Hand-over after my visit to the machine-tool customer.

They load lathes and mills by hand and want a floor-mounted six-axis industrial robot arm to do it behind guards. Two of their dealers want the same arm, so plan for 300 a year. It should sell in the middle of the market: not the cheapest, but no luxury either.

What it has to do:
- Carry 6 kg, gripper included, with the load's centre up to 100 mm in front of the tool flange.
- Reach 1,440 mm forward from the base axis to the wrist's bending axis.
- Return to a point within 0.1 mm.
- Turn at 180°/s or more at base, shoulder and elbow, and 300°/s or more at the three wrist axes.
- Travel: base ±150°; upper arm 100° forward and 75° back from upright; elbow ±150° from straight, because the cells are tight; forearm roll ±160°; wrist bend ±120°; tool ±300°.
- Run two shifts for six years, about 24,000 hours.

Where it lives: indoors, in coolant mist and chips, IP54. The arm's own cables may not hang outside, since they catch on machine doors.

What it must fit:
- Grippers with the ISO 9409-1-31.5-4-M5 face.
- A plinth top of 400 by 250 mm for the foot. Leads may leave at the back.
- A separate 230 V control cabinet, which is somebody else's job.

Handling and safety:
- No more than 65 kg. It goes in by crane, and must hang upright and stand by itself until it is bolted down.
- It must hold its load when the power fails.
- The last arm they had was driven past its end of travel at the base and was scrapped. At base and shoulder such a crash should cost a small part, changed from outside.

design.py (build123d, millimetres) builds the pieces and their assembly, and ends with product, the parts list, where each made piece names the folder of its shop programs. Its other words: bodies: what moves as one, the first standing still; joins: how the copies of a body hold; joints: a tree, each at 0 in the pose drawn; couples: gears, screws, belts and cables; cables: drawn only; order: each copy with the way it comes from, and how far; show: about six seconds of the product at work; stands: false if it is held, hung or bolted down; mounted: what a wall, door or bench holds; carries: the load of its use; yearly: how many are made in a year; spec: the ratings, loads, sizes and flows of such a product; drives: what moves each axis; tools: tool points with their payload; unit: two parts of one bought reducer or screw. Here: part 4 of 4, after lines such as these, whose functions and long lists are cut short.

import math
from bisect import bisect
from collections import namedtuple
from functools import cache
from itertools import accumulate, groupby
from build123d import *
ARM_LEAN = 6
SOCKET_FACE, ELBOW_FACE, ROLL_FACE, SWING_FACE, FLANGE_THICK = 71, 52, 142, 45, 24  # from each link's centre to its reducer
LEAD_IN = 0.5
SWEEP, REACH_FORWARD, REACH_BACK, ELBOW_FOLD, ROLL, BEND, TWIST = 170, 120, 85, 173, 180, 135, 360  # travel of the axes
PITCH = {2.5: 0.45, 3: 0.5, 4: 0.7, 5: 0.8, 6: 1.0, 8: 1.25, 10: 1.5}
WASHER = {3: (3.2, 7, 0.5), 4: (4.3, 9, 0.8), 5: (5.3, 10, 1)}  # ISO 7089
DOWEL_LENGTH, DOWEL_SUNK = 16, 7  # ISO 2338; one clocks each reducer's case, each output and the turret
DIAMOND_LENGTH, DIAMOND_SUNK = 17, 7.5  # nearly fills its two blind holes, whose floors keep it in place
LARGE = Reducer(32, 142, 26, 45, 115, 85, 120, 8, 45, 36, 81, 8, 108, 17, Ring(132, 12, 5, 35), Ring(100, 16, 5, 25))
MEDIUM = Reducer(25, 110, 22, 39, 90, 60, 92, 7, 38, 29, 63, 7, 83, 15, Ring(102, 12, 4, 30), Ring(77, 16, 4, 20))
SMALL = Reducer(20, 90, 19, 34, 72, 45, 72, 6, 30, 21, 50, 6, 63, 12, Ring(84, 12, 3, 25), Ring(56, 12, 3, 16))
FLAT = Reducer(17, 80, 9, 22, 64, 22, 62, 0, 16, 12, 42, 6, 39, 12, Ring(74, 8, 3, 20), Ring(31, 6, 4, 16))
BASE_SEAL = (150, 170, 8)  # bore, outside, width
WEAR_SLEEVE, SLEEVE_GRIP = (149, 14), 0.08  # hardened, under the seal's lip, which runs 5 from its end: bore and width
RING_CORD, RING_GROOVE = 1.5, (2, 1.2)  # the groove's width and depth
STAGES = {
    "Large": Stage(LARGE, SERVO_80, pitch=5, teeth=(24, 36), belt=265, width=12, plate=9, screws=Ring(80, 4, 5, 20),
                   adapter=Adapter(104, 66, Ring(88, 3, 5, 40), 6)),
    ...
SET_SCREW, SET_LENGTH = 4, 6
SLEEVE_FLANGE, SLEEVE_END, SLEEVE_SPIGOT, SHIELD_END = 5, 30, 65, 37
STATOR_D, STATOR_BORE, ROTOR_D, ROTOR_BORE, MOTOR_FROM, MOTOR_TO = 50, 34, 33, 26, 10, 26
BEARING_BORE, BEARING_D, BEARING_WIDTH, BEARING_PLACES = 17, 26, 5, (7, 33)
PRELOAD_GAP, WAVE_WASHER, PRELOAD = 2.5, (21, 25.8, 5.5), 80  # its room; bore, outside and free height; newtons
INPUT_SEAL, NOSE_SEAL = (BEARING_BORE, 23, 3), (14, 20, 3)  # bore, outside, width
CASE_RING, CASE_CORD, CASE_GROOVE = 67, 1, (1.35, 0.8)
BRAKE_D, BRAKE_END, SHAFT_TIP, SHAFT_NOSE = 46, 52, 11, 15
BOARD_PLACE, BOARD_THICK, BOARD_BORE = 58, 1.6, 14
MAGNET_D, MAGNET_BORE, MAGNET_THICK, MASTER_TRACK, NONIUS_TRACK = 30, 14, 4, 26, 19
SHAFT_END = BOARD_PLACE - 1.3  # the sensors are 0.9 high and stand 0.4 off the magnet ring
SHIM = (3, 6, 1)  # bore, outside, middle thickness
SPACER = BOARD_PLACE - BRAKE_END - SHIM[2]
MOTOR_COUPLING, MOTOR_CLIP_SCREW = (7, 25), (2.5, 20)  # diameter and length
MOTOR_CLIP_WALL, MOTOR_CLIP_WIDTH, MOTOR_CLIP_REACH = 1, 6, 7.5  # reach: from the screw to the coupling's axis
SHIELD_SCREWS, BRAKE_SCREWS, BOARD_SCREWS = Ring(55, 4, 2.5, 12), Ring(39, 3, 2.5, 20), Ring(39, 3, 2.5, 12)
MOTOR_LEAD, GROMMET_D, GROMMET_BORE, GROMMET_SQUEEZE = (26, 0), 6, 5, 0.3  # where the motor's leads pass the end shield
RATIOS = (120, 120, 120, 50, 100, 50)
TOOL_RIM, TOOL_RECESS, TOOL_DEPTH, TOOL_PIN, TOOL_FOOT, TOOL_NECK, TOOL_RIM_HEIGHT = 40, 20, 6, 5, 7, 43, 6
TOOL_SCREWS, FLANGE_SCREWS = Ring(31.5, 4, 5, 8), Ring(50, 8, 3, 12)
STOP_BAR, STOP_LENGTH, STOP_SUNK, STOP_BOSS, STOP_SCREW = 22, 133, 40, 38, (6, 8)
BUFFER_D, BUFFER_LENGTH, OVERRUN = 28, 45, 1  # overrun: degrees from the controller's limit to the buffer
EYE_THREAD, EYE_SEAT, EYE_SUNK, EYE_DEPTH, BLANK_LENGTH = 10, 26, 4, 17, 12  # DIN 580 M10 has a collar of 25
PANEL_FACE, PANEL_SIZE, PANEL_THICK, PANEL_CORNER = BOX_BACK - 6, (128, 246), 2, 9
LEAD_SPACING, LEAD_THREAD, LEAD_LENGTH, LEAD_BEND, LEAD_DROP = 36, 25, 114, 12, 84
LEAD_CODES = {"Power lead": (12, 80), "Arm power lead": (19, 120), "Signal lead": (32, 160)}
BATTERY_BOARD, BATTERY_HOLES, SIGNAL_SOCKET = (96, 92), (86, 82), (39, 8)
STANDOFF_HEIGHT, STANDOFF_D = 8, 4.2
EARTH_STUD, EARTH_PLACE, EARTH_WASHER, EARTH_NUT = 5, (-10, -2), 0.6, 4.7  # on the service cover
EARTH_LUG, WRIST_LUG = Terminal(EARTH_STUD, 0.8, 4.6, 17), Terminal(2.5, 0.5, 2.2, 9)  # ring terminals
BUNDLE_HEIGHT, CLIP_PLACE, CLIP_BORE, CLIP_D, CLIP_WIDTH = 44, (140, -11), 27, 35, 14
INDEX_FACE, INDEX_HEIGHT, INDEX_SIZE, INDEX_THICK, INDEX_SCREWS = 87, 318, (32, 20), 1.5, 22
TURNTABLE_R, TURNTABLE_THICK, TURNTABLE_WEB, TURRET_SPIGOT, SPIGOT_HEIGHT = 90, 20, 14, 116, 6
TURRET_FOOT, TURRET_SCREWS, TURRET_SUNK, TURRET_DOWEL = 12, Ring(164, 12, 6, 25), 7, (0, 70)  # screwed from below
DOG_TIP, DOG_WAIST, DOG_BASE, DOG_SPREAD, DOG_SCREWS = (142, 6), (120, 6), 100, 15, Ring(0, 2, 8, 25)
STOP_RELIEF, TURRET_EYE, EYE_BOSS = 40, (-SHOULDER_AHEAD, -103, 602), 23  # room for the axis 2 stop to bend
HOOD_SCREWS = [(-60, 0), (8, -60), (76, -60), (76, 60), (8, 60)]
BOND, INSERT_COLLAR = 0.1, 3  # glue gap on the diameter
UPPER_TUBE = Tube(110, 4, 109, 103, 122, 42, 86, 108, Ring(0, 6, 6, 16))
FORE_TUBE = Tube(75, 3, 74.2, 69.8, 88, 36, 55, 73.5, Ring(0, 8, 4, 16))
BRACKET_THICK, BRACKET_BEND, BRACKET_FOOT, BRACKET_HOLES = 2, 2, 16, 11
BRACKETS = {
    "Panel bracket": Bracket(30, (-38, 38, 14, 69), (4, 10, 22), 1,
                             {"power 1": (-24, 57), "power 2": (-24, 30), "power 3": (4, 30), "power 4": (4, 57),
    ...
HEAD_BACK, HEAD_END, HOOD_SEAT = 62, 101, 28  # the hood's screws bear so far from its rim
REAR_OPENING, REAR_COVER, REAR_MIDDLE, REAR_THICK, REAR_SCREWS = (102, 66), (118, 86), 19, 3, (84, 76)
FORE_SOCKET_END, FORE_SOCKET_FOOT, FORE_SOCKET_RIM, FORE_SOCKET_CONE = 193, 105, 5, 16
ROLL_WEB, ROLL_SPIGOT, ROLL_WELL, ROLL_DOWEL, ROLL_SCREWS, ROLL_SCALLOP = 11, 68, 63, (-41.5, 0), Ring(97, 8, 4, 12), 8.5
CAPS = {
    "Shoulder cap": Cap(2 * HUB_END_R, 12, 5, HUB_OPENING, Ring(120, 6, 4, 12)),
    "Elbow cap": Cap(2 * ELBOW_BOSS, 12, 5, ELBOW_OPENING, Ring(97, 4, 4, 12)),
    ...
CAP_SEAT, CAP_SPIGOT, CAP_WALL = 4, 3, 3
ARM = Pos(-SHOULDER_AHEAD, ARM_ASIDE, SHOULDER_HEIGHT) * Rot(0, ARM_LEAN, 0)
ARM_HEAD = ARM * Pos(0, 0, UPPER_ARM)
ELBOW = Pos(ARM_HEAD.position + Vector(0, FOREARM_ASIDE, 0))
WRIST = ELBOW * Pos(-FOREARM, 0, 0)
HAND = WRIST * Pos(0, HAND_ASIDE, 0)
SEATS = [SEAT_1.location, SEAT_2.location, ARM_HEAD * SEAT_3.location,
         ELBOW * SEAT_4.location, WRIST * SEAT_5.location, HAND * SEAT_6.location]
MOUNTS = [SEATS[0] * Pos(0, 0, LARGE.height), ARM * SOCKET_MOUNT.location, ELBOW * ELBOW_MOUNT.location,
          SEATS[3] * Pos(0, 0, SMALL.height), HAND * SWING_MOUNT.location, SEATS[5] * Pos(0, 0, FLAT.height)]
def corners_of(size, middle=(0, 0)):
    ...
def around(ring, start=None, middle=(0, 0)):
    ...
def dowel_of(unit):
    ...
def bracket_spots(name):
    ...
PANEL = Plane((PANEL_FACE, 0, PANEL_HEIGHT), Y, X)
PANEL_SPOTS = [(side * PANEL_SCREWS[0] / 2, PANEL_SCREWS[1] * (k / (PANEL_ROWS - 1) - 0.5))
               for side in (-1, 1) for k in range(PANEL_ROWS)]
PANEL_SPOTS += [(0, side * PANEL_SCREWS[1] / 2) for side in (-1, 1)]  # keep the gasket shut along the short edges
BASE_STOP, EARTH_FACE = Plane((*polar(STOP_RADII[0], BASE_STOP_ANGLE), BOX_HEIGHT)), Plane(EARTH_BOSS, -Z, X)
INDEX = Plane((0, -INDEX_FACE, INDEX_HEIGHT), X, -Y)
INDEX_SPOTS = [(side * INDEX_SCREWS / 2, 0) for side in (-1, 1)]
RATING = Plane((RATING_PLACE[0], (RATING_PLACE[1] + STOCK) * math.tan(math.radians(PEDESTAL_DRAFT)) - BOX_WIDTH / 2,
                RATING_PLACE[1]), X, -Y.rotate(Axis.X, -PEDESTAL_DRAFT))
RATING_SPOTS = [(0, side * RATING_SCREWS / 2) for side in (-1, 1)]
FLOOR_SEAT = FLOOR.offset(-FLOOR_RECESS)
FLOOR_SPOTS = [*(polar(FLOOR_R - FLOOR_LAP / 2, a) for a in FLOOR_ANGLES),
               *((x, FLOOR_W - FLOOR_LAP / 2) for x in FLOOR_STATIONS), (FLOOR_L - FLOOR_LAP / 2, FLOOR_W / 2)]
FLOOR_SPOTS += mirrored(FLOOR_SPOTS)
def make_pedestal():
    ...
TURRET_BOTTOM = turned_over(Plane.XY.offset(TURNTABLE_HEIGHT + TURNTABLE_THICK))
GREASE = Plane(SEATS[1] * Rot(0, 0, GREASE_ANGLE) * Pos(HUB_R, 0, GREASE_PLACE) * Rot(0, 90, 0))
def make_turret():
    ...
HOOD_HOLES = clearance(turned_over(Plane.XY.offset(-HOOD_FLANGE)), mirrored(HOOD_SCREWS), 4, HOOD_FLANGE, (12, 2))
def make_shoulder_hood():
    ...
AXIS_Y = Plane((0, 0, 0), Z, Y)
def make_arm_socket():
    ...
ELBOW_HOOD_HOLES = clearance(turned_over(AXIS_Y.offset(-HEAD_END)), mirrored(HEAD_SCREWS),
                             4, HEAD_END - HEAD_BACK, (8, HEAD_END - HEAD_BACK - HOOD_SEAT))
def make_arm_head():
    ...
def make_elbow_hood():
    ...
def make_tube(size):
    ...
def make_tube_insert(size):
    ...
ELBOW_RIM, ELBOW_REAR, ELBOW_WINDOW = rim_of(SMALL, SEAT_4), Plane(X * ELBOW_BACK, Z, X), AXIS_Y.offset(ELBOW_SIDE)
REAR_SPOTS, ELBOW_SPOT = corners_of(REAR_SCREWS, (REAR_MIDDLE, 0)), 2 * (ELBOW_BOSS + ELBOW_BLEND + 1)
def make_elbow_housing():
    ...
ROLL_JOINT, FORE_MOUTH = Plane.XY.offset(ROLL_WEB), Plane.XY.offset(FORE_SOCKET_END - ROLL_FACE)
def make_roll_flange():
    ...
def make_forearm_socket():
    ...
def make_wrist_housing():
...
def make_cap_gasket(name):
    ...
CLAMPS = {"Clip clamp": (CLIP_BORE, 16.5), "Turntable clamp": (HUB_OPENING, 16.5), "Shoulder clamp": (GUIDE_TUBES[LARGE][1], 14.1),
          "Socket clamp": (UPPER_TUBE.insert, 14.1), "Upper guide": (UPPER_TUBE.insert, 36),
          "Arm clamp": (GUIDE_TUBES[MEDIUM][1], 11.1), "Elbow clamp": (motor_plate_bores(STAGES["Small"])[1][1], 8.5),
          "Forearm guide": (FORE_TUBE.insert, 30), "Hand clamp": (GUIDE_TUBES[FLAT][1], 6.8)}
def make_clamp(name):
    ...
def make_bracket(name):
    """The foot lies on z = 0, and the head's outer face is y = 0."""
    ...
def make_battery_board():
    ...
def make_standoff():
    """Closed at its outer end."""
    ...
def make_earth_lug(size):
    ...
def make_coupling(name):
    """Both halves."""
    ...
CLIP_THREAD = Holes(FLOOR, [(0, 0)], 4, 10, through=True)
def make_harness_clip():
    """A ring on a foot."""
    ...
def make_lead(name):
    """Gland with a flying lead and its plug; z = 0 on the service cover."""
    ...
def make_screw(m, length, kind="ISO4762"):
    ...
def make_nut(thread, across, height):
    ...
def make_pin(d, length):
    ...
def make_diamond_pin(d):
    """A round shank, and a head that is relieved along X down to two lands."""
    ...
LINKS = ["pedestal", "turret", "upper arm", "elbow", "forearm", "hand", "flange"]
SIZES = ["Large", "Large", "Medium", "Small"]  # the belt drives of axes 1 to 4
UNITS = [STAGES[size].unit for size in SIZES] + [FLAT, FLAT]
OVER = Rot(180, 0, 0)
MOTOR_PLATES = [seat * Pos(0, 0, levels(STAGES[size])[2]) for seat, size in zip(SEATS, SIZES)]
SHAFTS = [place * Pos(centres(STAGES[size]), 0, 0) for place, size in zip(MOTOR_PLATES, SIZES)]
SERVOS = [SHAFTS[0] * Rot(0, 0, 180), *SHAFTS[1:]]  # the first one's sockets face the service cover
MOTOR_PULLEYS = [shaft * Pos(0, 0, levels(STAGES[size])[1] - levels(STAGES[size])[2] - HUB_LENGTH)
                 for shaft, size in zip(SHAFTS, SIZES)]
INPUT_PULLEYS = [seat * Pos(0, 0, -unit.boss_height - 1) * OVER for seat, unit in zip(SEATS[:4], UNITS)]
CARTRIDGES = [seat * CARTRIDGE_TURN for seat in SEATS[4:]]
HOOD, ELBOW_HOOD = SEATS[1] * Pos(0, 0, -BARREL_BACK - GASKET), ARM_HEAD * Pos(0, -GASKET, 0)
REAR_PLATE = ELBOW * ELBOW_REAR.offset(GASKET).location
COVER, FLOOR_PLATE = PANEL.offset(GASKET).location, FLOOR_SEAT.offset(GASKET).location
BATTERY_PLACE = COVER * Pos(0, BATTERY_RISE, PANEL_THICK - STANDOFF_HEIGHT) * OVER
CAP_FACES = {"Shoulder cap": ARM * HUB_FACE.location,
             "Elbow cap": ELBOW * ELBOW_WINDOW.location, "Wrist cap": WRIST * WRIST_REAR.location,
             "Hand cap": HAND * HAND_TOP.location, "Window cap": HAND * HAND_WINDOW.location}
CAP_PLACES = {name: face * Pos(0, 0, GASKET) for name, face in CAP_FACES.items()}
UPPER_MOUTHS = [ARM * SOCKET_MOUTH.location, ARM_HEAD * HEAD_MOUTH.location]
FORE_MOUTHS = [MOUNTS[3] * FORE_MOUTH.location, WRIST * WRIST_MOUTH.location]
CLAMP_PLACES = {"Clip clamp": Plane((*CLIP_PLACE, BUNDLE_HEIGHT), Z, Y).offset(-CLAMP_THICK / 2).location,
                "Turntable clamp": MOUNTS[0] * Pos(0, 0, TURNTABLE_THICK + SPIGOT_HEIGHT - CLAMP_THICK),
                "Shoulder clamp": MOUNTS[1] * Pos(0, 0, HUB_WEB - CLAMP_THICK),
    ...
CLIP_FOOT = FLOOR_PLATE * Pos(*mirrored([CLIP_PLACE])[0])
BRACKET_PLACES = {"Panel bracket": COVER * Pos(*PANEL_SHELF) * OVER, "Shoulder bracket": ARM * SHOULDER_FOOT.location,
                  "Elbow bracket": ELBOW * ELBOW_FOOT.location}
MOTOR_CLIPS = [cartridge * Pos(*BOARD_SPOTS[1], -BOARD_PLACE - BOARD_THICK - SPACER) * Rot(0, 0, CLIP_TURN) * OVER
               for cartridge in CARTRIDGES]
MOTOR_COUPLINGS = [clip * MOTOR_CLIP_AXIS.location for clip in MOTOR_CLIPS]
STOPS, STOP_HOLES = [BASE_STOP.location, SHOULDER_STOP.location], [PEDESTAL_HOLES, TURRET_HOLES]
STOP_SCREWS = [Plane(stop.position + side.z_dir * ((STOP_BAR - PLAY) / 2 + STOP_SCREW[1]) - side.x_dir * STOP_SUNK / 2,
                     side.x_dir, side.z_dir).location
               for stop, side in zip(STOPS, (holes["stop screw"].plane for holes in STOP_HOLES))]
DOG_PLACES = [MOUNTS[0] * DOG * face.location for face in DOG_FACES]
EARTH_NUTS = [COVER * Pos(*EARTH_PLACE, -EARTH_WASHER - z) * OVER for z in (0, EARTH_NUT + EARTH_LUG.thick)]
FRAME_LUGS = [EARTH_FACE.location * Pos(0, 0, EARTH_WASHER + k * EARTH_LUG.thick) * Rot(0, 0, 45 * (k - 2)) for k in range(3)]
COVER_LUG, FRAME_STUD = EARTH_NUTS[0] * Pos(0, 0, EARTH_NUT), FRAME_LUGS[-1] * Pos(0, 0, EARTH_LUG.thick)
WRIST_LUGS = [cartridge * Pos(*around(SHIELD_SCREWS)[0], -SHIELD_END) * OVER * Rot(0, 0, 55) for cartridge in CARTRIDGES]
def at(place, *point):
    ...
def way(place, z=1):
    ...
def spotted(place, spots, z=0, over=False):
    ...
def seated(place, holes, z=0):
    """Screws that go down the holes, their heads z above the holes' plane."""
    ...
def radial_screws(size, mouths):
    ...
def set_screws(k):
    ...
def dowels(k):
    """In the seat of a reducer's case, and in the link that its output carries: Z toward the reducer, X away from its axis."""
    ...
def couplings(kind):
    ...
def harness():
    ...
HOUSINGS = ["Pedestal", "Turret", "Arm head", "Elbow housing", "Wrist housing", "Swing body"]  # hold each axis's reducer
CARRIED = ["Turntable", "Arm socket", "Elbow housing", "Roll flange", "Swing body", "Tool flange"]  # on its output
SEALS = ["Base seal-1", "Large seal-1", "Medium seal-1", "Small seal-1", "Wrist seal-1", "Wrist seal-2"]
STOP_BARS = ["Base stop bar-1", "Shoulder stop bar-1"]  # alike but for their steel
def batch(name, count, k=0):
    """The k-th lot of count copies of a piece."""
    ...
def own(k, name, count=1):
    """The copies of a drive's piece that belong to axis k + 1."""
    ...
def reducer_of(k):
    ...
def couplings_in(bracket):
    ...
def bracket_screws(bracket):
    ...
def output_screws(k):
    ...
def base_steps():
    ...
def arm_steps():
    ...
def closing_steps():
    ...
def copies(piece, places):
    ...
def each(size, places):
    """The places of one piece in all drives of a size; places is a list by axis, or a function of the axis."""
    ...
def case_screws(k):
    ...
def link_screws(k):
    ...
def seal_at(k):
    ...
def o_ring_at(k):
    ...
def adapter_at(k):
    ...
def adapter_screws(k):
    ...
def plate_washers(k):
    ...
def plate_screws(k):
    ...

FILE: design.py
def make_washer(m):
    inner, outer, thick = WASHER[m]
    return make_ring(inner, outer, 0, thick)


def servo_screws(k):
    servo = STAGES[SIZES[k]].servo
    return spotted(SERVOS[k], around(servo.fixing), -servo.flange, over=True)


def in_cartridges(spots, z, over=True):
    return [place for cartridge in CARTRIDGES for place in spotted(cartridge, spots, z, over)]


def shield_screws():
    """The first of each cartridge holds its earth lug."""
    return [place * Pos(0, 0, WRIST_LUG.thick * (k % SHIELD_SCREWS.count == 0))
            for k, place in enumerate(in_cartridges(around(SHIELD_SCREWS), -SHIELD_END))]


def board_spacers():
    """Three under each board, and one under its clip."""
    return [place for cartridge, clip in zip(CARTRIDGES, MOTOR_CLIPS)
            for place in (*spotted(cartridge, BOARD_SPOTS, -BRAKE_END - SHIM[2], True), clip * Pos(0, 0, -SPACER))]


def on_foot(bracket):
    return spotted(BRACKET_PLACES[bracket], bracket_spots(bracket), BRACKET_THICK)


def screw_for(ring, kind="ISO4762"):
    return make_screw(ring.m, ring.length, kind)


def cap_screws(name):
    return copies(screw_for(CAPS[name].screws), spotted(CAP_PLACES[name], around(CAPS[name].screws), CAP_SEAT))


if __name__ == "__main__":
    large, medium, small = STAGES.values()
    bearings = [cartridge * Pos(0, 0, -z) for cartridge in CARTRIDGES for z in BEARING_PLACES]
    leads = [place * Rot(0, 0, angle) for place, angle in zip(spotted(COVER, LEAD_SPOTS, PANEL_THICK), (180, 90, 0))]
    earth_washers = [COVER * Pos(*EARTH_PLACE) * OVER, EARTH_FACE.location]
    buffer = make_ring(STOP_BAR, BUFFER_D, STOP_LENGTH - STOP_SUNK - BUFFER_LENGTH, STOP_LENGTH - STOP_SUNK)
    turret_ring = TURRET_BOTTOM.location * Pos(0, 0, RING_CORD / 2 - RING_GROOVE[1])
    turret_dowel = MOUNTS[0] * Pos(*TURRET_DOWEL, TURNTABLE_THICK - DOWEL_SUNK)
    roll_joint = MOUNTS[3] * ROLL_JOINT.location
    panel_screw, shoulder_screw, elbow_screw = (bracket.screws[:2] for bracket in BRACKETS.values())
    grommets = in_cartridges([MOTOR_LEAD], -SLEEVE_END)
    nose_seals = in_cartridges([(0, 0)], SHAFT_NOSE + 0.3 - NOSE_SEAL[2], False)
    case_rings = in_cartridges([(0, 0)], CASE_GROOVE[1] - CASE_CORD / 2, False)
    assembly = Compound(children=[
        Location() * make_pedestal(),  # Pedestal-1
        PANEL.location * make_plate("Gasket"),  # Gasket-1
        COVER * make_plate("Service cover"),  # Service cover-1
        *copies(make_screw(4, 10, "ISO7380"), spotted(COVER, PANEL_SPOTS, PANEL_THICK)),  # Panel screw
        leads[0] * make_lead("Power lead"),  # Power lead-1
        leads[1] * make_lead("Arm power lead"),  # Arm power lead-1
        leads[2] * make_lead("Signal lead"),  # Signal lead-1
        *copies(make_nut(LEAD_THREAD, 30, 5), [p * Rot(0, 0, 30) for p in spotted(COVER, LEAD_SPOTS, over=True)]),  # Lead nut
        COVER * Pos(*EARTH_PLACE, PANEL_THICK) * make_screw(EARTH_STUD, 16),  # Earth screw-1
        FRAME_STUD * make_screw(EARTH_STUD, 12),  # Frame earth screw-1
        *copies(make_ring(EARTH_STUD + 0.3, 2 * EARTH_STUD, 0, EARTH_WASHER), earth_washers),  # Earth washer
        *copies(make_nut(EARTH_STUD, 8, EARTH_NUT), EARTH_NUTS),  # Earth nut
        *copies(make_earth_lug(EARTH_LUG), [COVER_LUG, *FRAME_LUGS]),  # Earth lug
        FLOOR_SEAT.location * make_plate("Floor gasket"),  # Floor gasket-1
        FLOOR_PLATE * make_plate("Floor cover"),  # Floor cover-1
        *copies(make_screw(4, 10, "ISO7380"), spotted(FLOOR_PLATE, FLOOR_SPOTS, PANEL_THICK)),  # Floor screw
        CLIP_FOOT * OVER * Rot(0, 0, 90) * make_harness_clip(),  # Harness clip-1
        CLIP_FOOT * Pos(0, 0, PANEL_THICK) * make_screw(4, 10, "ISO7380"),  # Clip screw-1
        CLAMP_PLACES["Clip clamp"] * make_clamp("Clip clamp"),  # Clip clamp-1
        CLAMP_PLACES["Turntable clamp"] * make_clamp("Turntable clamp"),  # Turntable clamp-1
        CLAMP_PLACES["Shoulder clamp"] * make_clamp("Shoulder clamp"),  # Shoulder clamp-1
        CLAMP_PLACES["Socket clamp"] * make_clamp("Socket clamp"),  # Socket clamp-1
        CLAMP_PLACES["Upper guide"] * make_clamp("Upper guide"),  # Upper guide-1
        CLAMP_PLACES["Arm clamp"] * make_clamp("Arm clamp"),  # Arm clamp-1
        CLAMP_PLACES["Elbow clamp"] * make_clamp("Elbow clamp"),  # Elbow clamp-1
        CLAMP_PLACES["Forearm guide"] * make_clamp("Forearm guide"),  # Forearm guide-1
        CLAMP_PLACES["Hand clamp"] * make_clamp("Hand clamp"),  # Hand clamp-1
        BRACKET_PLACES["Panel bracket"] * make_bracket("Panel bracket"),  # Panel bracket-1
        *copies(make_screw(*panel_screw, "ISO7380"), spotted(COVER, SHELF_SPOTS, PANEL_THICK)),  # Panel bracket screw
        *copies(make_nut(4, 7, 3.2), on_foot("Panel bracket")),  # Panel bracket nut
        BRACKET_PLACES["Shoulder bracket"] * make_bracket("Shoulder bracket"),  # Shoulder bracket-1
        *copies(make_screw(*shoulder_screw), on_foot("Shoulder bracket")),  # Shoulder bracket screw
        BRACKET_PLACES["Elbow bracket"] * make_bracket("Elbow bracket"),  # Elbow bracket-1
        *copies(make_screw(*elbow_screw), on_foot("Elbow bracket")),  # Elbow bracket screw
        *copies(make_coupling("Main power coupling"), couplings("Main power coupling")),  # Main power coupling
        *copies(make_coupling("Power coupling"), couplings("Power coupling")),  # Power coupling
        *copies(make_coupling("Slim power coupling"), couplings("Slim power coupling")),  # Slim power coupling
        *copies(make_coupling("Encoder coupling"), couplings("Encoder coupling")),  # Encoder coupling
        *copies(make_standoff(), spotted(COVER, STANDOFF_SPOTS, PANEL_THICK, over=True)),  # Standoff
        BATTERY_PLACE * make_battery_board(),  # Battery board-1
        *copies(make_screw(3, 6), spotted(BATTERY_PLACE, corners_of(BATTERY_HOLES), BOARD_THICK)),  # Battery screw
        INDEX.location * make_plate("Index plate"),  # Index plate-1
        *copies(make_screw(3, 6, "ISO7380"), spotted(INDEX.location, INDEX_SPOTS, INDEX_THICK)),  # Index screw
        RATING.location * make_plate("Rating plate"),  # Rating plate-1
        *copies(make_screw(3, 6, "ISO7380"), spotted(RATING.location, RATING_SPOTS, INDEX_THICK)),  # Rating screw
        STOPS[0] * make_stop_bar(),  # Base stop bar-1
        STOPS[1] * make_stop_bar(),  # Shoulder stop bar-1
        *copies(buffer, STOPS),  # Buffer
        *copies(make_screw(*STOP_SCREW, "ISO4026"), STOP_SCREWS),  # Stop screw
        MOUNTS[0] * DOG * make_stop_dog(),  # Stop dog-1
        *copies(screw_for(DOG_SCREWS), DOG_PLACES),  # Dog screw
        seal_at(0) * make_seal(*BASE_SEAL),  # Base seal-1
        MOUNTS[0] * make_turntable(),  # Turntable-1
        MOUNTS[0] * make_wear_sleeve(),  # Wear sleeve-1
        Location() * make_turret(),  # Turret-1
        turret_ring * make_o_ring(TURRET_SPIGOT),  # Turret O-ring-1
        turret_dowel * make_pin(dowel_of(LARGE), DOWEL_LENGTH),  # Turret dowel-1
        *copies(screw_for(TURRET_SCREWS), seated(MOUNTS[0], TURNTABLE_HOLES["turret"], -TURRET_SUNK)),  # Turret screw
        Pos(TURRET_EYE) * Pos(0, 0, -EYE_SUNK) * make_screw(EYE_THREAD, BLANK_LENGTH, "ISO4026"),  # Eye blank-1
        GREASE.location * Pos(0, 0, -LEAD_IN) * make_screw(8, 12, "ISO10642"),  # Grease plug-1
        HOOD * make_plate("Shoulder gasket"),  # Shoulder gasket-1
        HOOD * make_shoulder_hood(),  # Shoulder hood-1
        *copies(make_screw(4, 12), seated(HOOD, HOOD_HOLES, -HOOD_HOLES.mouth[1])),  # Shoulder hood screw
        ARM * make_arm_socket(),  # Arm socket-1
        UPPER_MOUTHS[0] * Pos(0, 0, INSERT_COLLAR - UPPER_TUBE.depth) * make_tube(UPPER_TUBE),  # Upper tube-1
        *copies(make_tube_insert(UPPER_TUBE), [mouth * Pos(0, 0, -UPPER_TUBE.depth) for mouth in UPPER_MOUTHS]),  # Upper insert
        *copies(screw_for(UPPER_TUBE.screws, "ISO10642"), radial_screws(UPPER_TUBE, UPPER_MOUTHS)),  # Upper screw
        ARM_HEAD * make_arm_head(),  # Arm head-1
        ELBOW_HOOD * AXIS_Y.offset(-HEAD_BACK).location * make_plate("Elbow gasket"),  # Elbow gasket-1
        ELBOW_HOOD * make_elbow_hood(),  # Elbow hood-1
        *copies(make_screw(4, 35), seated(ELBOW_HOOD, ELBOW_HOOD_HOLES, -ELBOW_HOOD_HOLES.mouth[1])),  # Elbow hood screw
        ELBOW * make_elbow_housing(),  # Elbow housing-1
        ELBOW * ELBOW_REAR.location * make_plate("Rear gasket"),  # Rear gasket-1
        REAR_PLATE * make_plate("Elbow cover"),  # Elbow cover-1
        *copies(make_screw(4, 10, "ISO7380"), spotted(REAR_PLATE, REAR_SPOTS, REAR_THICK)),  # Elbow cover screw
        MOUNTS[3] * make_roll_flange(),  # Roll flange-1
        roll_joint * Pos(*ROLL_DOWEL, -DOWEL_SUNK) * make_pin(dowel_of(SMALL), DOWEL_LENGTH),  # Roll dowel-1
        roll_joint * Pos(0, 0, RING_GROOVE[1] / 2) * make_o_ring(ROLL_SPIGOT),  # Roll O-ring-1
        *copies(screw_for(ROLL_SCREWS), spotted(roll_joint, around(ROLL_SCREWS), FORE_SOCKET_RIM)),  # Roll screw
        MOUNTS[3] * make_forearm_socket(),  # Forearm socket-1
        FORE_MOUTHS[0] * Pos(0, 0, INSERT_COLLAR - FORE_TUBE.depth) * make_tube(FORE_TUBE),  # Forearm tube-1
        *copies(make_tube_insert(FORE_TUBE), [mouth * Pos(0, 0, -FORE_TUBE.depth) for mouth in FORE_MOUTHS]),  # Forearm insert
        *copies(screw_for(FORE_TUBE.screws, "ISO10642"), radial_screws(FORE_TUBE, FORE_MOUTHS)),  # Forearm screw
        WRIST * make_wrist_housing(),  # Wrist housing-1
        HAND * make_swing_body(),  # Swing body-1
        MOUNTS[5] * make_tool_flange(),  # Tool flange-1
        *copies(screw_for(FLANGE_SCREWS), spotted(MOUNTS[5], around(FLANGE_SCREWS), TOOL_FOOT)),  # Flange screw
        CAP_FACES["Shoulder cap"] * make_cap_gasket("Shoulder cap"),  # Shoulder cap gasket-1
        CAP_PLACES["Shoulder cap"] * make_cap("Shoulder cap"),  # Shoulder cap-1
        *cap_screws("Shoulder cap"),  # Shoulder cap screw
        CAP_FACES["Elbow cap"] * make_cap_gasket("Elbow cap"),  # Elbow cap gasket-1
        CAP_PLACES["Elbow cap"] * make_cap("Elbow cap"),  # Elbow cap-1
        *cap_screws("Elbow cap"),  # Elbow cap screw
        CAP_FACES["Wrist cap"] * make_cap_gasket("Wrist cap"),  # Wrist cap gasket-1
        CAP_PLACES["Wrist cap"] * make_cap("Wrist cap"),  # Wrist cap-1
        *cap_screws("Wrist cap"),  # Wrist cap screw
        CAP_FACES["Hand cap"] * make_cap_gasket("Hand cap"),  # Hand cap gasket-1
        CAP_PLACES["Hand cap"] * make_cap("Hand cap"),  # Hand cap-1
        *cap_screws("Hand cap"),  # Hand cap screw
        CAP_FACES["Window cap"] * make_cap_gasket("Window cap"),  # Window cap gasket-1
        CAP_PLACES["Window cap"] * make_cap("Window cap"),  # Window cap-1
        *cap_screws("Window cap"),  # Window cap screw
        *copies(make_reducer_case(LARGE, large), each("Large", SEATS)),  # Large reducer case
        *copies(make_reducer_output(LARGE), each("Large", MOUNTS)),  # Large reducer output
        *copies(make_wave_generator(LARGE, large), each("Large", SEATS)),  # Large wave generator
        *copies(screw_for(LARGE.fixing), each("Large", case_screws)),  # Large case screw
        *copies(screw_for(LARGE.output), each("Large", link_screws)),  # Large output screw
        seal_at(1) * make_seal(*seal_of(LARGE)),  # Large seal-1
        *copies(make_o_ring(LARGE.ring), each("Large", o_ring_at)),  # Large O-ring
        *copies(make_diamond_pin(dowel_of(LARGE)), each("Large", dowels)),  # Large dowel
        *copies(make_guide_tube("Large"), each("Large", MOUNTS)),  # Large guide tube
        *copies(make_pulley(large, True), each("Large", INPUT_PULLEYS)),  # Large input pulley
        *copies(make_pulley(large, False), each("Large", MOTOR_PULLEYS)),  # Large motor pulley
        *copies(make_screw(SET_SCREW, SET_LENGTH, "ISO4026"), each("Large", set_screws)),  # Large set screw
        *copies(make_belt(large), each("Large", SEATS)),  # Large belt
        *copies(make_motor_adapter(large), each("Large", adapter_at)),  # Large motor adapter
        *copies(screw_for(large.adapter.fixing), each("Large", adapter_screws)),  # Large adapter screw
        *copies(make_washer(large.screws.m), each("Large", plate_washers)),  # Large plate washer
        *copies(screw_for(large.screws), each("Large", plate_screws)),  # Large plate screw
        *copies(make_motor_plate(large), each("Large", MOTOR_PLATES)),  # Large motor plate
        *copies(make_servo(large.servo), each("Large", SERVOS)),  # Large servo
        *copies(make_servo_shaft(large.servo), each("Large", SHAFTS)),  # Large servo shaft
        *copies(screw_for(large.servo.fixing), each("Large", servo_screws)),  # Large servo screw
        *copies(make_reducer_case(MEDIUM, medium), each("Medium", SEATS)),  # Medium reducer case
        *copies(make_reducer_output(MEDIUM), each("Medium", MOUNTS)),  # Medium reducer output
        *copies(make_wave_generator(MEDIUM, medium), each("Medium", SEATS)),  # Medium wave generator
        *copies(screw_for(MEDIUM.fixing), each("Medium", case_screws)),  # Medium case screw
        *copies(screw_for(MEDIUM.output), each("Medium", link_screws)),  # Medium output screw
        *copies(make_seal(*seal_of(MEDIUM)), each("Medium", seal_at)),  # Medium seal
        *copies(make_o_ring(MEDIUM.ring), each("Medium", o_ring_at)),  # Medium O-ring
        *copies(make_diamond_pin(dowel_of(MEDIUM)), each("Medium", dowels)),  # Medium dowel
        *copies(make_guide_tube("Medium"), each("Medium", MOUNTS)),  # Medium guide tube
        *copies(make_pulley(medium, True), each("Medium", INPUT_PULLEYS)),  # Medium input pulley
        *copies(make_pulley(medium, False), each("Medium", MOTOR_PULLEYS)),  # Medium motor pulley
        *copies(make_screw(SET_SCREW, SET_LENGTH, "ISO4026"), each("Medium", set_screws)),  # Medium set screw
        *copies(make_belt(medium), each("Medium", SEATS)),  # Medium belt
        *copies(make_motor_adapter(medium), each("Medium", adapter_at)),  # Medium motor adapter
        *copies(screw_for(medium.adapter.fixing), each("Medium", adapter_screws)),  # Medium adapter screw
        *copies(make_washer(medium.screws.m), each("Medium", plate_washers)),  # Medium plate washer
        *copies(screw_for(medium.screws), each("Medium", plate_screws)),  # Medium plate screw
        *copies(make_motor_plate(medium), each("Medium", MOTOR_PLATES)),  # Medium motor plate
        *copies(make_servo(medium.servo), each("Medium", SERVOS)),  # Medium servo
        *copies(make_servo_shaft(medium.servo), each("Medium", SHAFTS)),  # Medium servo shaft
        *copies(screw_for(medium.servo.fixing), each("Medium", servo_screws)),  # Medium servo screw
        *copies(make_reducer_case(SMALL, small), each("Small", SEATS)),  # Small reducer case
        *copies(make_reducer_output(SMALL), each("Small", MOUNTS)),  # Small reducer output
        *copies(make_wave_generator(SMALL, small), each("Small", SEATS)),  # Small wave generator
        *copies(screw_for(SMALL.fixing), each("Small", case_screws)),  # Small case screw
        *copies(screw_for(SMALL.output), each("Small", link_screws)),  # Small output screw
        *copies(make_seal(*seal_of(SMALL)), each("Small", seal_at)),  # Small seal
        *copies(make_o_ring(SMALL.ring), each("Small", o_ring_at)),  # Small O-ring
        *copies(make_pin(dowel_of(SMALL), DOWEL_LENGTH), each("Small", dowels)),  # Small dowel
        *copies(make_guide_tube("Small"), each("Small", MOUNTS)),  # Small guide tube
        *copies(make_pulley(small, True), each("Small", INPUT_PULLEYS)),  # Small input pulley
        *copies(make_pulley(small, False), each("Small", MOTOR_PULLEYS)),  # Small motor pulley
        *copies(make_screw(SET_SCREW, SET_LENGTH, "ISO4026"), each("Small", set_screws)),  # Small set screw
        *copies(make_belt(small), each("Small", SEATS)),  # Small belt
        *copies(make_motor_adapter(small), each("Small", adapter_at)),  # Small motor adapter
        *copies(screw_for(small.adapter.fixing), each("Small", adapter_screws)),  # Small adapter screw
        *copies(make_washer(small.screws.m), each("Small", plate_washers)),  # Small plate washer
        *copies(screw_for(small.screws), each("Small", plate_screws)),  # Small plate screw
        *copies(make_motor_plate(small), each("Small", MOTOR_PLATES)),  # Small motor plate
        *copies(make_servo(small.servo), each("Small", SERVOS)),  # Small servo
        *copies(make_servo_shaft(small.servo), each("Small", SHAFTS)),  # Small servo shaft
        *copies(screw_for(small.servo.fixing), each("Small", servo_screws)),  # Small servo screw
        CARTRIDGES[0] * make_reducer_case(FLAT),  # Axis 5 reducer case-1
        MOUNTS[4] * make_reducer_output(FLAT),  # Axis 5 reducer output-1
        CARTRIDGES[0] * make_wave_generator(FLAT),  # Axis 5 wave generator-1
        CARTRIDGES[1] * make_reducer_case(FLAT),  # Axis 6 reducer case-1
        MOUNTS[5] * make_reducer_output(FLAT),  # Axis 6 reducer output-1
        CARTRIDGES[1] * make_wave_generator(FLAT),  # Axis 6 wave generator-1
        *copies(make_seal(*NOSE_SEAL), nose_seals),  # Wrist nose seal
        *copies(make_seal(*INPUT_SEAL), in_cartridges([(0, 0)], INPUT_SEAL[2] / 2)),  # Wrist input seal
        *copies(make_o_ring(CASE_RING, CASE_CORD), case_rings),  # Wrist case ring
        *copies(screw_for(FLAT.fixing), each("Wrist", case_screws)),  # Wrist case screw
        *copies(screw_for(FLAT.output), link_screws(4)),  # Wrist output screw
        *copies(make_seal(*seal_of(FLAT)), each("Wrist", seal_at)),  # Wrist seal
        *copies(make_o_ring(FLAT.ring), each("Wrist", o_ring_at)),  # Wrist O-ring
        *copies(make_pin(dowel_of(FLAT), DOWEL_LENGTH), each("Wrist", dowels)),  # Wrist dowel
        *copies(make_guide_tube("Wrist"), MOUNTS[4:5]),  # Wrist guide tube
        SEATS[4] * Pos(0, 0, -BUSH_SEAT) * make_guide_bush(),  # Guide bush-1
        *copies(make_motor_sleeve(), CARTRIDGES),  # Wrist motor sleeve
        *copies(make_stator(), CARTRIDGES),  # Wrist stator
        *copies(make_rotor_shaft(), CARTRIDGES),  # Wrist rotor shaft
        *copies(make_ring(ROTOR_BORE, ROTOR_D, -MOTOR_TO, -MOTOR_FROM), CARTRIDGES),  # Wrist rotor
        *copies(make_bearing_ring(False), bearings),  # Wrist bearing inner
        *copies(make_bearing_ring(True), bearings),  # Wrist bearing outer
        *copies(make_wave_washer(), CARTRIDGES),  # Wrist wave washer
        *copies(make_end_shield(), CARTRIDGES),  # Wrist end shield
        *copies(make_earth_lug(WRIST_LUG), WRIST_LUGS),  # Wrist earth lug
        *copies(screw_for(SHIELD_SCREWS), shield_screws()),  # Wrist shield screw
        *copies(make_ring(GROMMET_BORE, GROMMET_D + GROMMET_SQUEEZE, 0, SHIELD_END - SLEEVE_END), grommets),  # Wrist grommet
        *copies(make_brake(), CARTRIDGES),  # Wrist brake
        *copies(make_brake_disc(), CARTRIDGES),  # Wrist brake disc
        *copies(screw_for(BRAKE_SCREWS), in_cartridges(BRAKE_SPOTS, -BRAKE_END)),  # Wrist brake screw
        *copies(make_ring(MAGNET_BORE, MAGNET_D, -SHAFT_END, -MAGNET_FROM), CARTRIDGES),  # Wrist magnet ring
        *copies(make_ring(*SHIM[:2], 0, SHIM[2]), in_cartridges(BOARD_SPOTS, -BRAKE_END)),  # Wrist shim
        *copies(make_ring(2.7, 5, 0, SPACER), board_spacers()),  # Wrist spacer
        *copies(make_encoder_board(), in_cartridges([(0, 0)], -BOARD_PLACE - BOARD_THICK, False)),  # Wrist encoder board
        *copies(screw_for(BOARD_SCREWS), in_cartridges(BOARD_SPOTS[::2], -BOARD_PLACE - BOARD_THICK)),  # Wrist board screw
        *copies(make_motor_clip(), MOTOR_CLIPS),  # Wrist motor clip
        *copies(make_screw(*MOTOR_CLIP_SCREW), [clip * Pos(0, 0, MOTOR_CLIP_WALL) for clip in MOTOR_CLIPS]),  # Wrist clip screw
        *copies(make_motor_coupling(), MOTOR_COUPLINGS),  # Wrist motor coupling
    ])


# ---------------------------------------------------------------- product
RED, DARK, GREY = "#d4141c paint", "#454547 paint", "#b9bbba paint"
# The castings are treated to T6 and the steel bar is quenched and tempered before cutting
CAST, BAR, STEEL = "aluminium A356", "aluminium 6061-T6", "alloy steel 42CrMo4"
# Case, output, wave generator
REDUCER_GRAMS = {"Large": (2100, 1800, 600), "Medium": (950, 850, 300), "Small": (650, 550, 200), "Wrist": (110, 330, 60)}
SERVO_GRAMS = {"Large": (2300, 800), "Medium": (1300, 400), "Small": (570, 160)}
# At the joint: lasting and peak torque, within motor x gearing x 0.7 and the reducer's limits; degrees a second.
RATINGS = [(280, 459, 200), (280, 459, 200), (115, 167, 200), (17.9, 34, 400), (16, 37, 356), (10, 23, 600)]
POSE_3, POSE_5 = 90 + ARM_LEAN, 90  # how far axes 3 and 5 stand from straight
RANGES = [(-SWEEP, SWEEP), (-REACH_FORWARD - ARM_LEAN, REACH_BACK - ARM_LEAN),
          (POSE_3 - ELBOW_FOLD, POSE_3 + ELBOW_FOLD), (-ROLL, ROLL), (POSE_5 - BEND, POSE_5 + BEND), (-TWIST, TWIST)]


def made(material, finish, *names):
    return {name: {"folder": name.lower().replace(" ", "_"), "material": material, "finish": finish} for name in names}


def bought(what, finish, material, grams, holes=(), **more):
    threads = [{"male": False, "d": h.d, "pitch": PITCH[h.d],
                "from": [round(v, 3) for v in h.plane.from_local_coords((*spot, 0))],
                "to": [round(v, 3) for v in h.plane.from_local_coords((*spot, -h.depth))]} for h in holes for spot in h.spots]
    return {"bought": what, "finish": finish, "material": material,
            "grams": grams, **({"threads": threads} if threads else {}), **more}


def screw(ring, kind="ISO4762"):
    return {"bought": f"{kind} M{ring[-2]}x{ring[-1]}", "finish": "blackened steel"}


def o_ring(inner, cord=RING_CORD):
    return {"bought": f"ORING {inner}x{cord}", "material": "rubber NBR"}


def lip_seal(inner, outer, width, rubber, more=""):
    return bought(f"rotary shaft lip seal {inner} x {outer} x {width}, {rubber}{more}",
                  "black rubber", f"rubber {rubber}", max(1, round(outer * width / 20)))


def lead(name, rating):
    poles, code = LEAD_CODES[name]
    return bought(f"panel gland M{LEAD_THREAD} with sealing ring, screened flying lead and plug keyed at {code} degrees, "
                  f"{poles} poles, {rating}", "#55565a plastic",
                  "PVC", 110, threads=[{"male": True, "d": LEAD_THREAD, "pitch": 1.5, "from": [0, 0, 0], "to": [0, 0, -10]}])


def coupling(rating, grams, kind="snap-in"):
    return bought(f"{kind} wire-to-wire coupling with crimp contacts, coded and latching, {rating}",
                  "#26282b plastic", "PA6", grams)


def dowel(unit):
    if unit in (LARGE, MEDIUM):
        return bought(f"diamond locating pin {dowel_of(unit)} x {DIAMOND_LENGTH}, straight press-fit shank, hardened and ground",
                      "steel", "steel", 1.3)
    return {"bought": f"ISO2338 {dowel_of(unit)}x{DOWEL_LENGTH}"}


def reducer_pieces(k, size):
    unit, grams = UNITS[k], REDUCER_GRAMS[size]
    kind = "flat" if k > 3 else "high torque"
    what = f"hollow strain wave reducer, {kind}, size {unit.size}, {RATIOS[k]}:1, with crossed-roller bearing"
    case, output, generator = (name.rpartition("-")[0] for name in reducer_of(k))
    return {case: bought(what, "steel", "steel", grams[0], case_threads(STAGES[size]) if k < 4 else []),
            output: bought(what, "blackened steel", "steel", grams[1], output_threads(unit)),
            generator: bought(what, "steel", "steel", grams[2]),
            f"{size} case screw": screw(unit.fixing), f"{size} output screw": screw(unit.output),
            f"{size} seal": lip_seal(*seal_of(unit), "NBR", ", machined to size"), f"{size} O-ring": o_ring(unit.ring),
            f"{size} dowel": dowel(unit)}

def pieces():
    frameless = "frameless servo motor 50 x 16, 230 V 200 W, 0.3 N m at 1 A, 0.9 N m peak, 6000 rpm, with winding thermistor"
    brake = "spring-applied brake 24 V 5 W, 0.5 N m"
    found = {
        **made(CAST, DARK, "Pedestal"),
        **made(CAST, RED, "Turret", "Shoulder hood", "Arm socket", "Arm head",
               "Elbow hood", "Elbow housing", "Wrist housing", "Swing body"),
        **made(BAR, RED, "Turntable", "Roll flange", "Forearm socket", *CAPS),
        **made("aluminium 5052-H32", RED, "Elbow cover"),
        **made(BAR, GREY, "Upper tube", "Forearm tube"),
        **made(BAR, "aluminium", "Upper insert", "Forearm insert", "Wrist motor sleeve", "Wrist end shield", "Wrist guide tube"),
        **made(STEEL, "blackened steel", "Tool flange", "Wrist rotor shaft"),
        **made("steel DC01", DARK, "Service cover", "Floor cover"),
        **made("steel DC01", "zinc steel", *BRACKETS),
        **made("acetal (POM)", "white plastic", "Guide bush"),
        **made("mild steel S235", "zinc steel", "Base stop bar"),
        **made("structural steel S355", "blackened steel", "Shoulder stop bar"),
        **made("structural steel S355", "zinc steel", "Stop dog"),
        **made("stainless steel 304", "stainless steel", "Index plate", "Rating plate"),
        **made("rubber NBR", "black rubber", "Gasket", "Floor gasket", "Shoulder gasket",
               "Elbow gasket", "Rear gasket", *(f"{name} gasket" for name in CAPS), *CLAMPS),
        **made("FR4", "green", "Battery board", "Wrist encoder board"),
        "Panel screw": screw((4, 10), "ISO7380"), "Index screw": screw((3, 6), "ISO7380"),
        "Elbow cover screw": screw((4, 10), "ISO7380"), "Battery screw": screw((3, 6)),
        "Floor screw": screw((4, 10), "ISO7380"), "Rating screw": screw((3, 6), "ISO7380"),
        **{f"{name} screw": screw(b.screws[:2], kind)
           for (name, b), kind in zip(BRACKETS.items(), ("ISO7380", "ISO4762", "ISO4762"))},
        "Panel bracket nut": {"bought": "ISO4032 M4"},
        "Earth washer": bought(f"toothed lock washer DIN 6798 M{EARTH_STUD}", "zinc steel", "steel", 0.3),
        "Wrist grommet": bought(f"silicone cable bush {GROMMET_D} x {GROMMET_BORE}", "black rubber", "silicone", 0.1),
        "Earth screw": screw((EARTH_STUD, 16)), "Frame earth screw": screw((EARTH_STUD, 12)),
        "Earth nut": {"bought": f"ISO4032 M{EARTH_STUD}"},
        "Wrist earth lug": bought(f"crimp ring terminal M{WRIST_LUG.stud}, 0.25 mm2", "tin", "copper", 0.2),
        "Harness clip": bought(f"hinged cable clamp {CLIP_BORE} mm with latch, on a foot with M4",
                               "#26282b plastic", "PA6", 10, [CLIP_THREAD]),
        "Clip screw": screw((4, 10), "ISO7380"),
        "Earth lug": bought(f"crimp ring terminal M{EARTH_STUD}, 2.5 mm2", "tin", "copper", 1),
        "Standoff": bought(f"blind self-clinching standoff M3 x {STANDOFF_HEIGHT}",
                           "zinc steel", "steel", 0.6, [STANDOFF_THREAD]),
        "Roll O-ring": o_ring(ROLL_SPIGOT), "Turret O-ring": o_ring(TURRET_SPIGOT),
        "Roll screw": screw(ROLL_SCREWS), "Roll dowel": {"bought": f"ISO2338 {dowel_of(SMALL)}x{DOWEL_LENGTH}"},
        "Wear sleeve": bought(f"shaft wear sleeve {WEAR_SLEEVE[0]} x {BASE_SEAL[0]} x {WEAR_SLEEVE[1]}, hardened and plunge-ground",
                              "stainless steel", "stainless steel 420", 24),
        "Wrist case ring": o_ring(CASE_RING, CASE_CORD),
        "Base seal": lip_seal(*BASE_SEAL, "NBR"), "Wrist input seal": lip_seal(*INPUT_SEAL, "FKM"),
        "Wrist nose seal": lip_seal(*NOSE_SEAL, "FKM"),
        "Main power coupling": coupling("6 poles, 600 V 13 A", 9), "Power coupling": coupling("6 poles, 600 V 8.5 A", 4),
        "Slim power coupling": coupling("4 poles, 250 V 3 A", 2), "Encoder coupling": coupling("8 poles, 30 V 1 A", 3),
        "Wrist motor coupling": coupling("4 poles, 250 V 3 A", 2, "in-line"),
        "Wrist motor clip": bought(f"nylon P-clip {MOTOR_COUPLING[0]} mm", "white plastic", "PA6", 0.3),
        "Wrist clip screw": screw(MOTOR_CLIP_SCREW),
        "Wrist shim": bought(f"shim ring DIN 988 {SHIM[0]} x {SHIM[1]}, thickness chosen", "steel", "steel", 0.2),
        "Wrist wave washer": bought(f"crest-to-crest wave spring {WAVE_WASHER[1]} x {WAVE_WASHER[0]} with shim ends, "
                                    f"{WAVE_WASHER[2]} free, {PRELOAD} N at {PRELOAD_GAP}",
                                    "steel", "spring steel", 2, flexible=True),
        "Turret screw": screw(TURRET_SCREWS), "Turret dowel": {"bought": f"ISO2338 {dowel_of(LARGE)}x{DOWEL_LENGTH}"},
        "Grease plug": screw((8, 12), "ISO10642"), "Eye blank": screw((EYE_THREAD, BLANK_LENGTH), "ISO4026"),
        "Shoulder hood screw": screw((4, 12)), "Elbow hood screw": screw((4, 35)),
        "Upper screw": screw(UPPER_TUBE.screws, "ISO10642"),
        "Forearm screw": screw(FORE_TUBE.screws, "ISO10642"), "Flange screw": screw(FLANGE_SCREWS),
        **{f"{name} screw": screw(cap.screws) for name, cap in CAPS.items()},
        "Stop screw": screw(STOP_SCREW, "ISO4026"), "Dog screw": screw(DOG_SCREWS),
        "Buffer": bought(f"polyurethane tube {BUFFER_D} x {STOP_BAR}, 95 Shore A, {BUFFER_LENGTH} long", "black rubber", "TPU", 13),
        **{name: lead(name, rating) for name, rating in zip(LEAD_CODES, ("320 V 13 A", "320 V 8 A", "30 V 2 A"))},
        "Lead nut": bought("lock nut M25 x 1.5", "nickel", "brass", 10,
                           threads=[{"male": False, "d": LEAD_THREAD, "pitch": 1.5, "from": [0, 0, 0], "to": [0, 0, 5]}]),
        "Wrist stator": bought(frameless, "copper", "steel", 70),
        "Wrist rotor": bought(frameless, "nickel", "steel", 35),
        "Wrist bearing inner": {"bought": "BEARING 6803"}, "Wrist bearing outer": {"bought": "BEARING 6803"},
        "Wrist brake": bought(brake, "blackened steel", "steel", 115, [BRAKE_THREADS]),
        "Wrist brake disc": bought(brake, "steel", "steel", 15),
        "Wrist magnet ring": bought(f"axial nonius magnet ring {MAGNET_D} x {MAGNET_BORE} x {MAGNET_THICK} on a steel carrier, "
                                    "32 and 31 pole pairs", "blackened steel", "steel", 14),
        "Wrist spacer": bought(f"spacer 2.7 x 5 x {SPACER}", "brass", "brass", 0.6),
        "Wrist shield screw": screw(SHIELD_SCREWS),
        "Wrist brake screw": screw(BRAKE_SCREWS), "Wrist board screw": screw(BOARD_SCREWS),
        **reducer_pieces(4, "Wrist"), **reducer_pieces(5, "Wrist"),
    }
    for size, stage in STAGES.items():
        motor = (f"AC servo motor {stage.servo.side} mm, 230 V {stage.servo.watts} W, {stage.servo.torque} N m, "
                 f"{stage.servo.rpm} rpm, with thermal protector, 24 V brake of {stage.servo.brake} N m "
                 "and 17-bit absolute encoder")
        found |= {**reducer_pieces(SIZES.index(size), size),
                  **made(BAR, "aluminium", f"{size} input pulley", f"{size} motor pulley",
                         f"{size} motor plate", f"{size} motor adapter"),
                  f"{size} adapter screw": screw(stage.adapter.fixing),
                  f"{size} plate washer": {"bought": f"ISO7089 M{stage.screws.m}"},
                  **made("acetal (POM)", "white plastic", f"{size} guide tube"),
                  f"{size} servo": bought(motor, "#26282b paint", "aluminium", SERVO_GRAMS[size][0]),
                  f"{size} servo shaft": bought(motor, "steel", "steel", SERVO_GRAMS[size][1]),
                  f"{size} belt": bought(f"timing belt HTD {stage.belt}-{stage.pitch}M-{stage.width}", "black rubber",
                                         "rubber CR", round(stage.belt * stage.width * stage.pitch / 1250)),
                  f"{size} set screw": screw((SET_SCREW, SET_LENGTH), "ISO4026"),
                  f"{size} plate screw": screw(stage.screws), f"{size} servo screw": screw(stage.servo.fixing)}
    return found


def capped(name):
    return [f"{name}-1", f"{name} gasket-1", *batch(f"{name} screw", CAPS[name].screws.count)]


def tubed(name, size):
    return [f"{name} tube-1", f"{name} guide-1", *batch(f"{name} insert", 2), *batch(f"{name} screw", 2 * size.screws.count)]


def bracketed(name):
    return [f"{name}-1", *bracket_screws(name), *couplings_in(name)]


def bodies():
    links = dict(zip(LINKS, [
        ["Pedestal-1"],
        ["Turntable-1", "Wear sleeve-1", "Turntable clamp-1", "Turret-1", "Turret O-ring-1", "Turret dowel-1", "Shoulder hood-1",
         "Shoulder gasket-1", "Grease plug-1", "Eye blank-1", "Stop dog-1", STOP_BARS[1], "Buffer-2", "Stop screw-2",
         *batch("Dog screw", DOG_SCREWS.count), *batch("Turret screw", TURRET_SCREWS.count),
         *batch("Shoulder hood screw", len(HOOD_SCREWS))],
        ["Arm socket-1", "Arm head-1", "Elbow hood-1", "Elbow gasket-1", "Shoulder clamp-1", "Socket clamp-1",
         *batch("Elbow hood screw", 4), *tubed("Upper", UPPER_TUBE), *bracketed("Shoulder bracket"), *capped("Shoulder cap")],
        ["Elbow housing-1", "Elbow cover-1", "Rear gasket-1", "Arm clamp-1", "Elbow clamp-1",
         *batch("Elbow cover screw", 4), *bracketed("Elbow bracket"), *capped("Elbow cap")],
        ["Roll flange-1", "Roll dowel-1", "Roll O-ring-1", *batch("Roll screw", ROLL_SCREWS.count),
         "Forearm socket-1", "Wrist housing-1", *tubed("Forearm", FORE_TUBE), *capped("Wrist cap")],
        ["Swing body-1", "Guide bush-1", "Hand clamp-1", *capped("Hand cap"), *capped("Window cap")],
        ["Tool flange-1"],
    ]))
    for k, unit in enumerate(UNITS):
        (case, output, generator), pins = reducer_of(k), own(k, "dowel", 2)
        gather = lambda counts: [copy for name, count in counts.items() for copy in own(k, name, count)]
        links[LINKS[k]] += [case, pins[0], SEALS[k], *own(k, "case screw", unit.fixing.count)]
        links[LINKS[k + 1]] += [output, pins[1], *own(k, "O-ring"), *output_screws(k), *own(k, "guide tube") * (k < 5)]
        if k < 4:
            links[LINKS[k]] += gather({"belt": 1, "motor adapter": 1, "adapter screw": 3, "plate washer": 4, "plate screw": 4,
                                       "motor plate": 1, "servo": 1, "servo screw": 4})
            links[f"input {k + 1}"] = [generator, *own(k, "input pulley"), *own(k, "set screw", 3)[:2]]
            links[f"motor {k + 1}"] = [*gather({"servo shaft": 1, "motor pulley": 1}), own(k, "set screw", 3)[2]]
        else:
            links[LINKS[k]] += gather({"motor sleeve": 1, "stator": 1, "bearing outer": 2, "wave washer": 1, "end shield": 1,
                                       "shield screw": 4, "earth lug": 1, "grommet": 1, "brake": 1, "brake screw": 3,
                                       "shim": 3, "spacer": 4, "encoder board": 1, "board screw": 2, "motor clip": 1,
                                       "clip screw": 1, "motor coupling": 1, "input seal": 1, "case ring": 1})
            links[LINKS[k + 1]] += own(k, "nose seal")
            links[f"input {k + 1}"] = [generator,
                                       *gather({"rotor shaft": 1, "rotor": 1, "bearing inner": 2,
                                                "brake disc": 1, "magnet ring": 1})]
    return links


def joins():
    seats = {"Clip clamp": "Harness clip-1", "Turntable clamp": "Turntable-1", "Shoulder clamp": "Large guide tube-2",
             "Socket clamp": "Upper insert-1", "Upper guide": "Upper insert-2", "Arm clamp": "Medium guide tube-1",
             "Elbow clamp": "Small motor plate-1", "Forearm guide": "Forearm insert-2", "Hand clamp": "Wrist guide tube-1",
             "Guide bush": "Wrist guide tube-1", "Turret dowel": "Turntable-1", "Wear sleeve": "Turntable-1",
             "Roll dowel": "Roll flange-1"}
    found = [[f"{name}-1", seat, "press"] for name, seat in seats.items()]
    found += [[copy, f"{bracket}-1", "snap"] for bracket in BRACKETS for copy in couplings_in(bracket)]
    found += [[copy, "Service cover-1", "press"] for copy in batch("Standoff", 4)]
    found += [[buffer, bar, "glue"] for buffer, bar in zip(batch("Buffer", 2), STOP_BARS)]
    for name, sockets in (("Upper", ("Arm socket-1", "Arm head-1")), ("Forearm", ("Forearm socket-1", "Wrist housing-1"))):
        for insert, socket in zip(batch(f"{name} insert", 2), sockets):
            found += [[f"{name} tube-1", insert, "glue"], [f"{name} tube-1", socket, "glue"], [insert, socket, "glue"]]
    for k, (housing, link) in enumerate(zip(HOUSINGS, CARRIED)):
        pins = own(k, "dowel", 2)
        found += [[SEALS[k], f"{housing}-1", "press"], [pins[0], f"{housing}-1", "press"], [pins[1], f"{link}-1", "press"]]
        found += [[*own(k, "guide tube"), f"{link}-1", "press" if k < 4 else "glue"]] * (k < 5)
    for k in (4, 5):
        shaft, sleeve = own(k, "rotor shaft") + own(k, "motor sleeve")
        found += [[*own(k, "stator"), sleeve, "glue"], [*own(k, "rotor"), shaft, "glue"],
                  [*own(k, "magnet ring"), shaft, "glue"], [reducer_of(k)[2], shaft, "glue"],
                  [*own(k, "grommet"), *own(k, "end shield"), "press"], [*own(k, "input seal"), sleeve, "press"],
                  [*own(k, "nose seal"), reducer_of(k)[1], "press"], [*own(k, "motor coupling"), *own(k, "motor clip"), "clamp"],
                  *([ring, shaft, "press"] for ring in own(k, "bearing inner", 2)),
                  [own(k, "bearing outer", 2)[0], sleeve, "press"]]
    return found


def motor_of(k):
    return own(k, "servo") + own(k, "servo shaft") if k < 4 else own(k, "stator") + own(k, "rotor")


def hinge(name, link, moves, place, **more):
    return {"name": name, "type": "hinge", "on": link, "moves": moves,
            "at": [round(v, 3) for v in place.position], "axis": way(place), **more}


product = {
    "name": "Six-axis industrial robot arm, 6 kg, with tubular links",
    "yearly": 300,
    "pieces": pieces(),
    "bodies": bodies(),
    "joins": joins(),
    "joints": [*(hinge(f"axis {k + 1}", LINKS[k], LINKS[k + 1], MOUNTS[k], range=list(RANGES[k])) for k in range(6)),
               *(hinge(f"input {k + 1}", LINKS[k], f"input {k + 1}", SEATS[k]) for k in range(6)),
               *(hinge(f"motor {k + 1}", LINKS[k], f"motor {k + 1}", SHAFTS[k]) for k in range(4))],
    "couples": [*({"follows": f"input {k + 1}", "drive": f"axis {k + 1}", "ratio": -RATIOS[k],
                   "between": reducer_of(k)[:0:-1], "unit": True} for k in range(6)),
                *({"follows": f"motor {k + 1}", "drive": f"input {k + 1}",
                   "between": own(k, "motor pulley") + own(k, "input pulley"), "belt": own(k, "belt")[0]} for k in range(4))],
    "drives": [{"joint": f"axis {k + 1}", "by": motor_of(k), "rated": rated, "peak": peak, "speed": speed, "brake": True}
               for k, (rated, peak, speed) in enumerate(RATINGS)],
    "tools": [{"on": "Tool flange-1", "at": list(at(MOUNTS[5], 0, 0, FLANGE_THICK)), "payload_kg": 6}],
    # The cabinet holds six drives, the brake outputs and the two-channel stop circuit, which cuts torque and drops the brakes.
    # All drives give 230 V, three-phase. Rated and peak current, copper and coupling of cables power 1 to 6:
    #   power lead: drives 1 and 2, 4.2 and 12.6 A, 0.75 mm2, each by a 13 A coupling;
    #   arm power lead: drive 3, 2.6 and 7.8 A, 0.5 mm2, and drive 4, 1.2 and 3.6 A, 0.25 mm2, each by two 8.5 A couplings;
    #     drives 5 and 6, 1 and 2.2 A, 0.25 mm2, each by four 3 A couplings.
    #   Cables 1 to 4 have a pair for the brake: 24 V from the cabinet, 0.4 / 0.4 / 0.3 / 0.3 A.
    # Signal lead: 5 V, 0.15 A each, and RS-485 from each drive, and the battery's alarm. Its tail (grey) plugs into the battery
    #   board, which hands them on to cables encoder 1 to 6 and adds 3.6 V, 0.2 mA, on which the encoders count turns alone.
    #   Cables encoder 5 and 6 also bring 24 V, 0.2 A, to the wrist's boards, which pass it to the brakes (brown and blue)
    #   and read the windings' thermistors (white).
    # Earth: the cores of both power leads end on the pedestal's own stud, and a strap goes from there to the service cover.
    #   Each power cable's earth core bonds its servo or its cartridge's end shield, and so each link.
    #   Hoods, caps and covers are bonded by their screws, whose seats are masked from the paint.
    # The base loom runs from the service cover to the shoulder's bracket, and is laid into the turret on the bench; the arm loom
    #   goes on to the elbow's bracket, and the wrist loom to the cartridges. Axis 5 is threaded with bare crimped contacts,
    #   which are then clicked into their plugs.
    # Twist, taken between two clamps, is under 360 degrees a metre: axis 1, 170 over 490 mm; axis 2, 126 over 440;
    #   axis 3, 173 over 650; axes 4 and 5 together, 315 over 980, for which the axis 6 cables have their loose coil.
    # The harness runs through the belts, and each belt comes off over free plugs. Axis 1: unplug the service cover, undo the
    #   earth stud and open the clip. Axes 2 and 3: unplug at the bracket behind the axis, pull the clamp from the guide tube's
    #   mouth and draw the plugs back through it. Axis 4: unplug and unscrew the elbow's bracket, and pull the elbow clamp.
    #   The axis is then zeroed again by its notches.
    "cables": harness(),
    "order": base_steps() + arm_steps() + closing_steps(),
    "show": [{"move": {"axis 1": -50, "axis 2": -50, "axis 3": -10, "axis 5": 60, "axis 6": 90}, "seconds": 1.3},
             {"move": {"axis 1": -50, "axis 2": -10, "axis 3": 10, "axis 5": 0, "axis 6": 90}, "seconds": 0.8},
             {"move": {"axis 1": 125, "axis 2": -35, "axis 3": 25, "axis 4": 90, "axis 5": 100, "axis 6": -180}, "seconds": 1.7},
             {"move": {"axis 1": 125, "axis 2": -55, "axis 3": 60, "axis 4": -90, "axis 5": 130, "axis 6": 180}, "seconds": 1.2},
             {"move": {f"axis {k + 1}": 0 for k in range(6)}, "seconds": 1.5}],
    "carries": [{"on": ["Tool flange-1"], "newtons": 120}],  # the payload, lifted at 1 g
    "stands": False,
    "mounted": ["Pedestal-1"],
    "spec": {"grams": 54000, "ip": 54, "mates": [["Tool flange-1", "PCD 31.5"]],
             "loads": [{"joint": f"axis {k + 1}", "newton_metres": peak} for k, (_, peak, _) in enumerate(RATINGS)]},
}
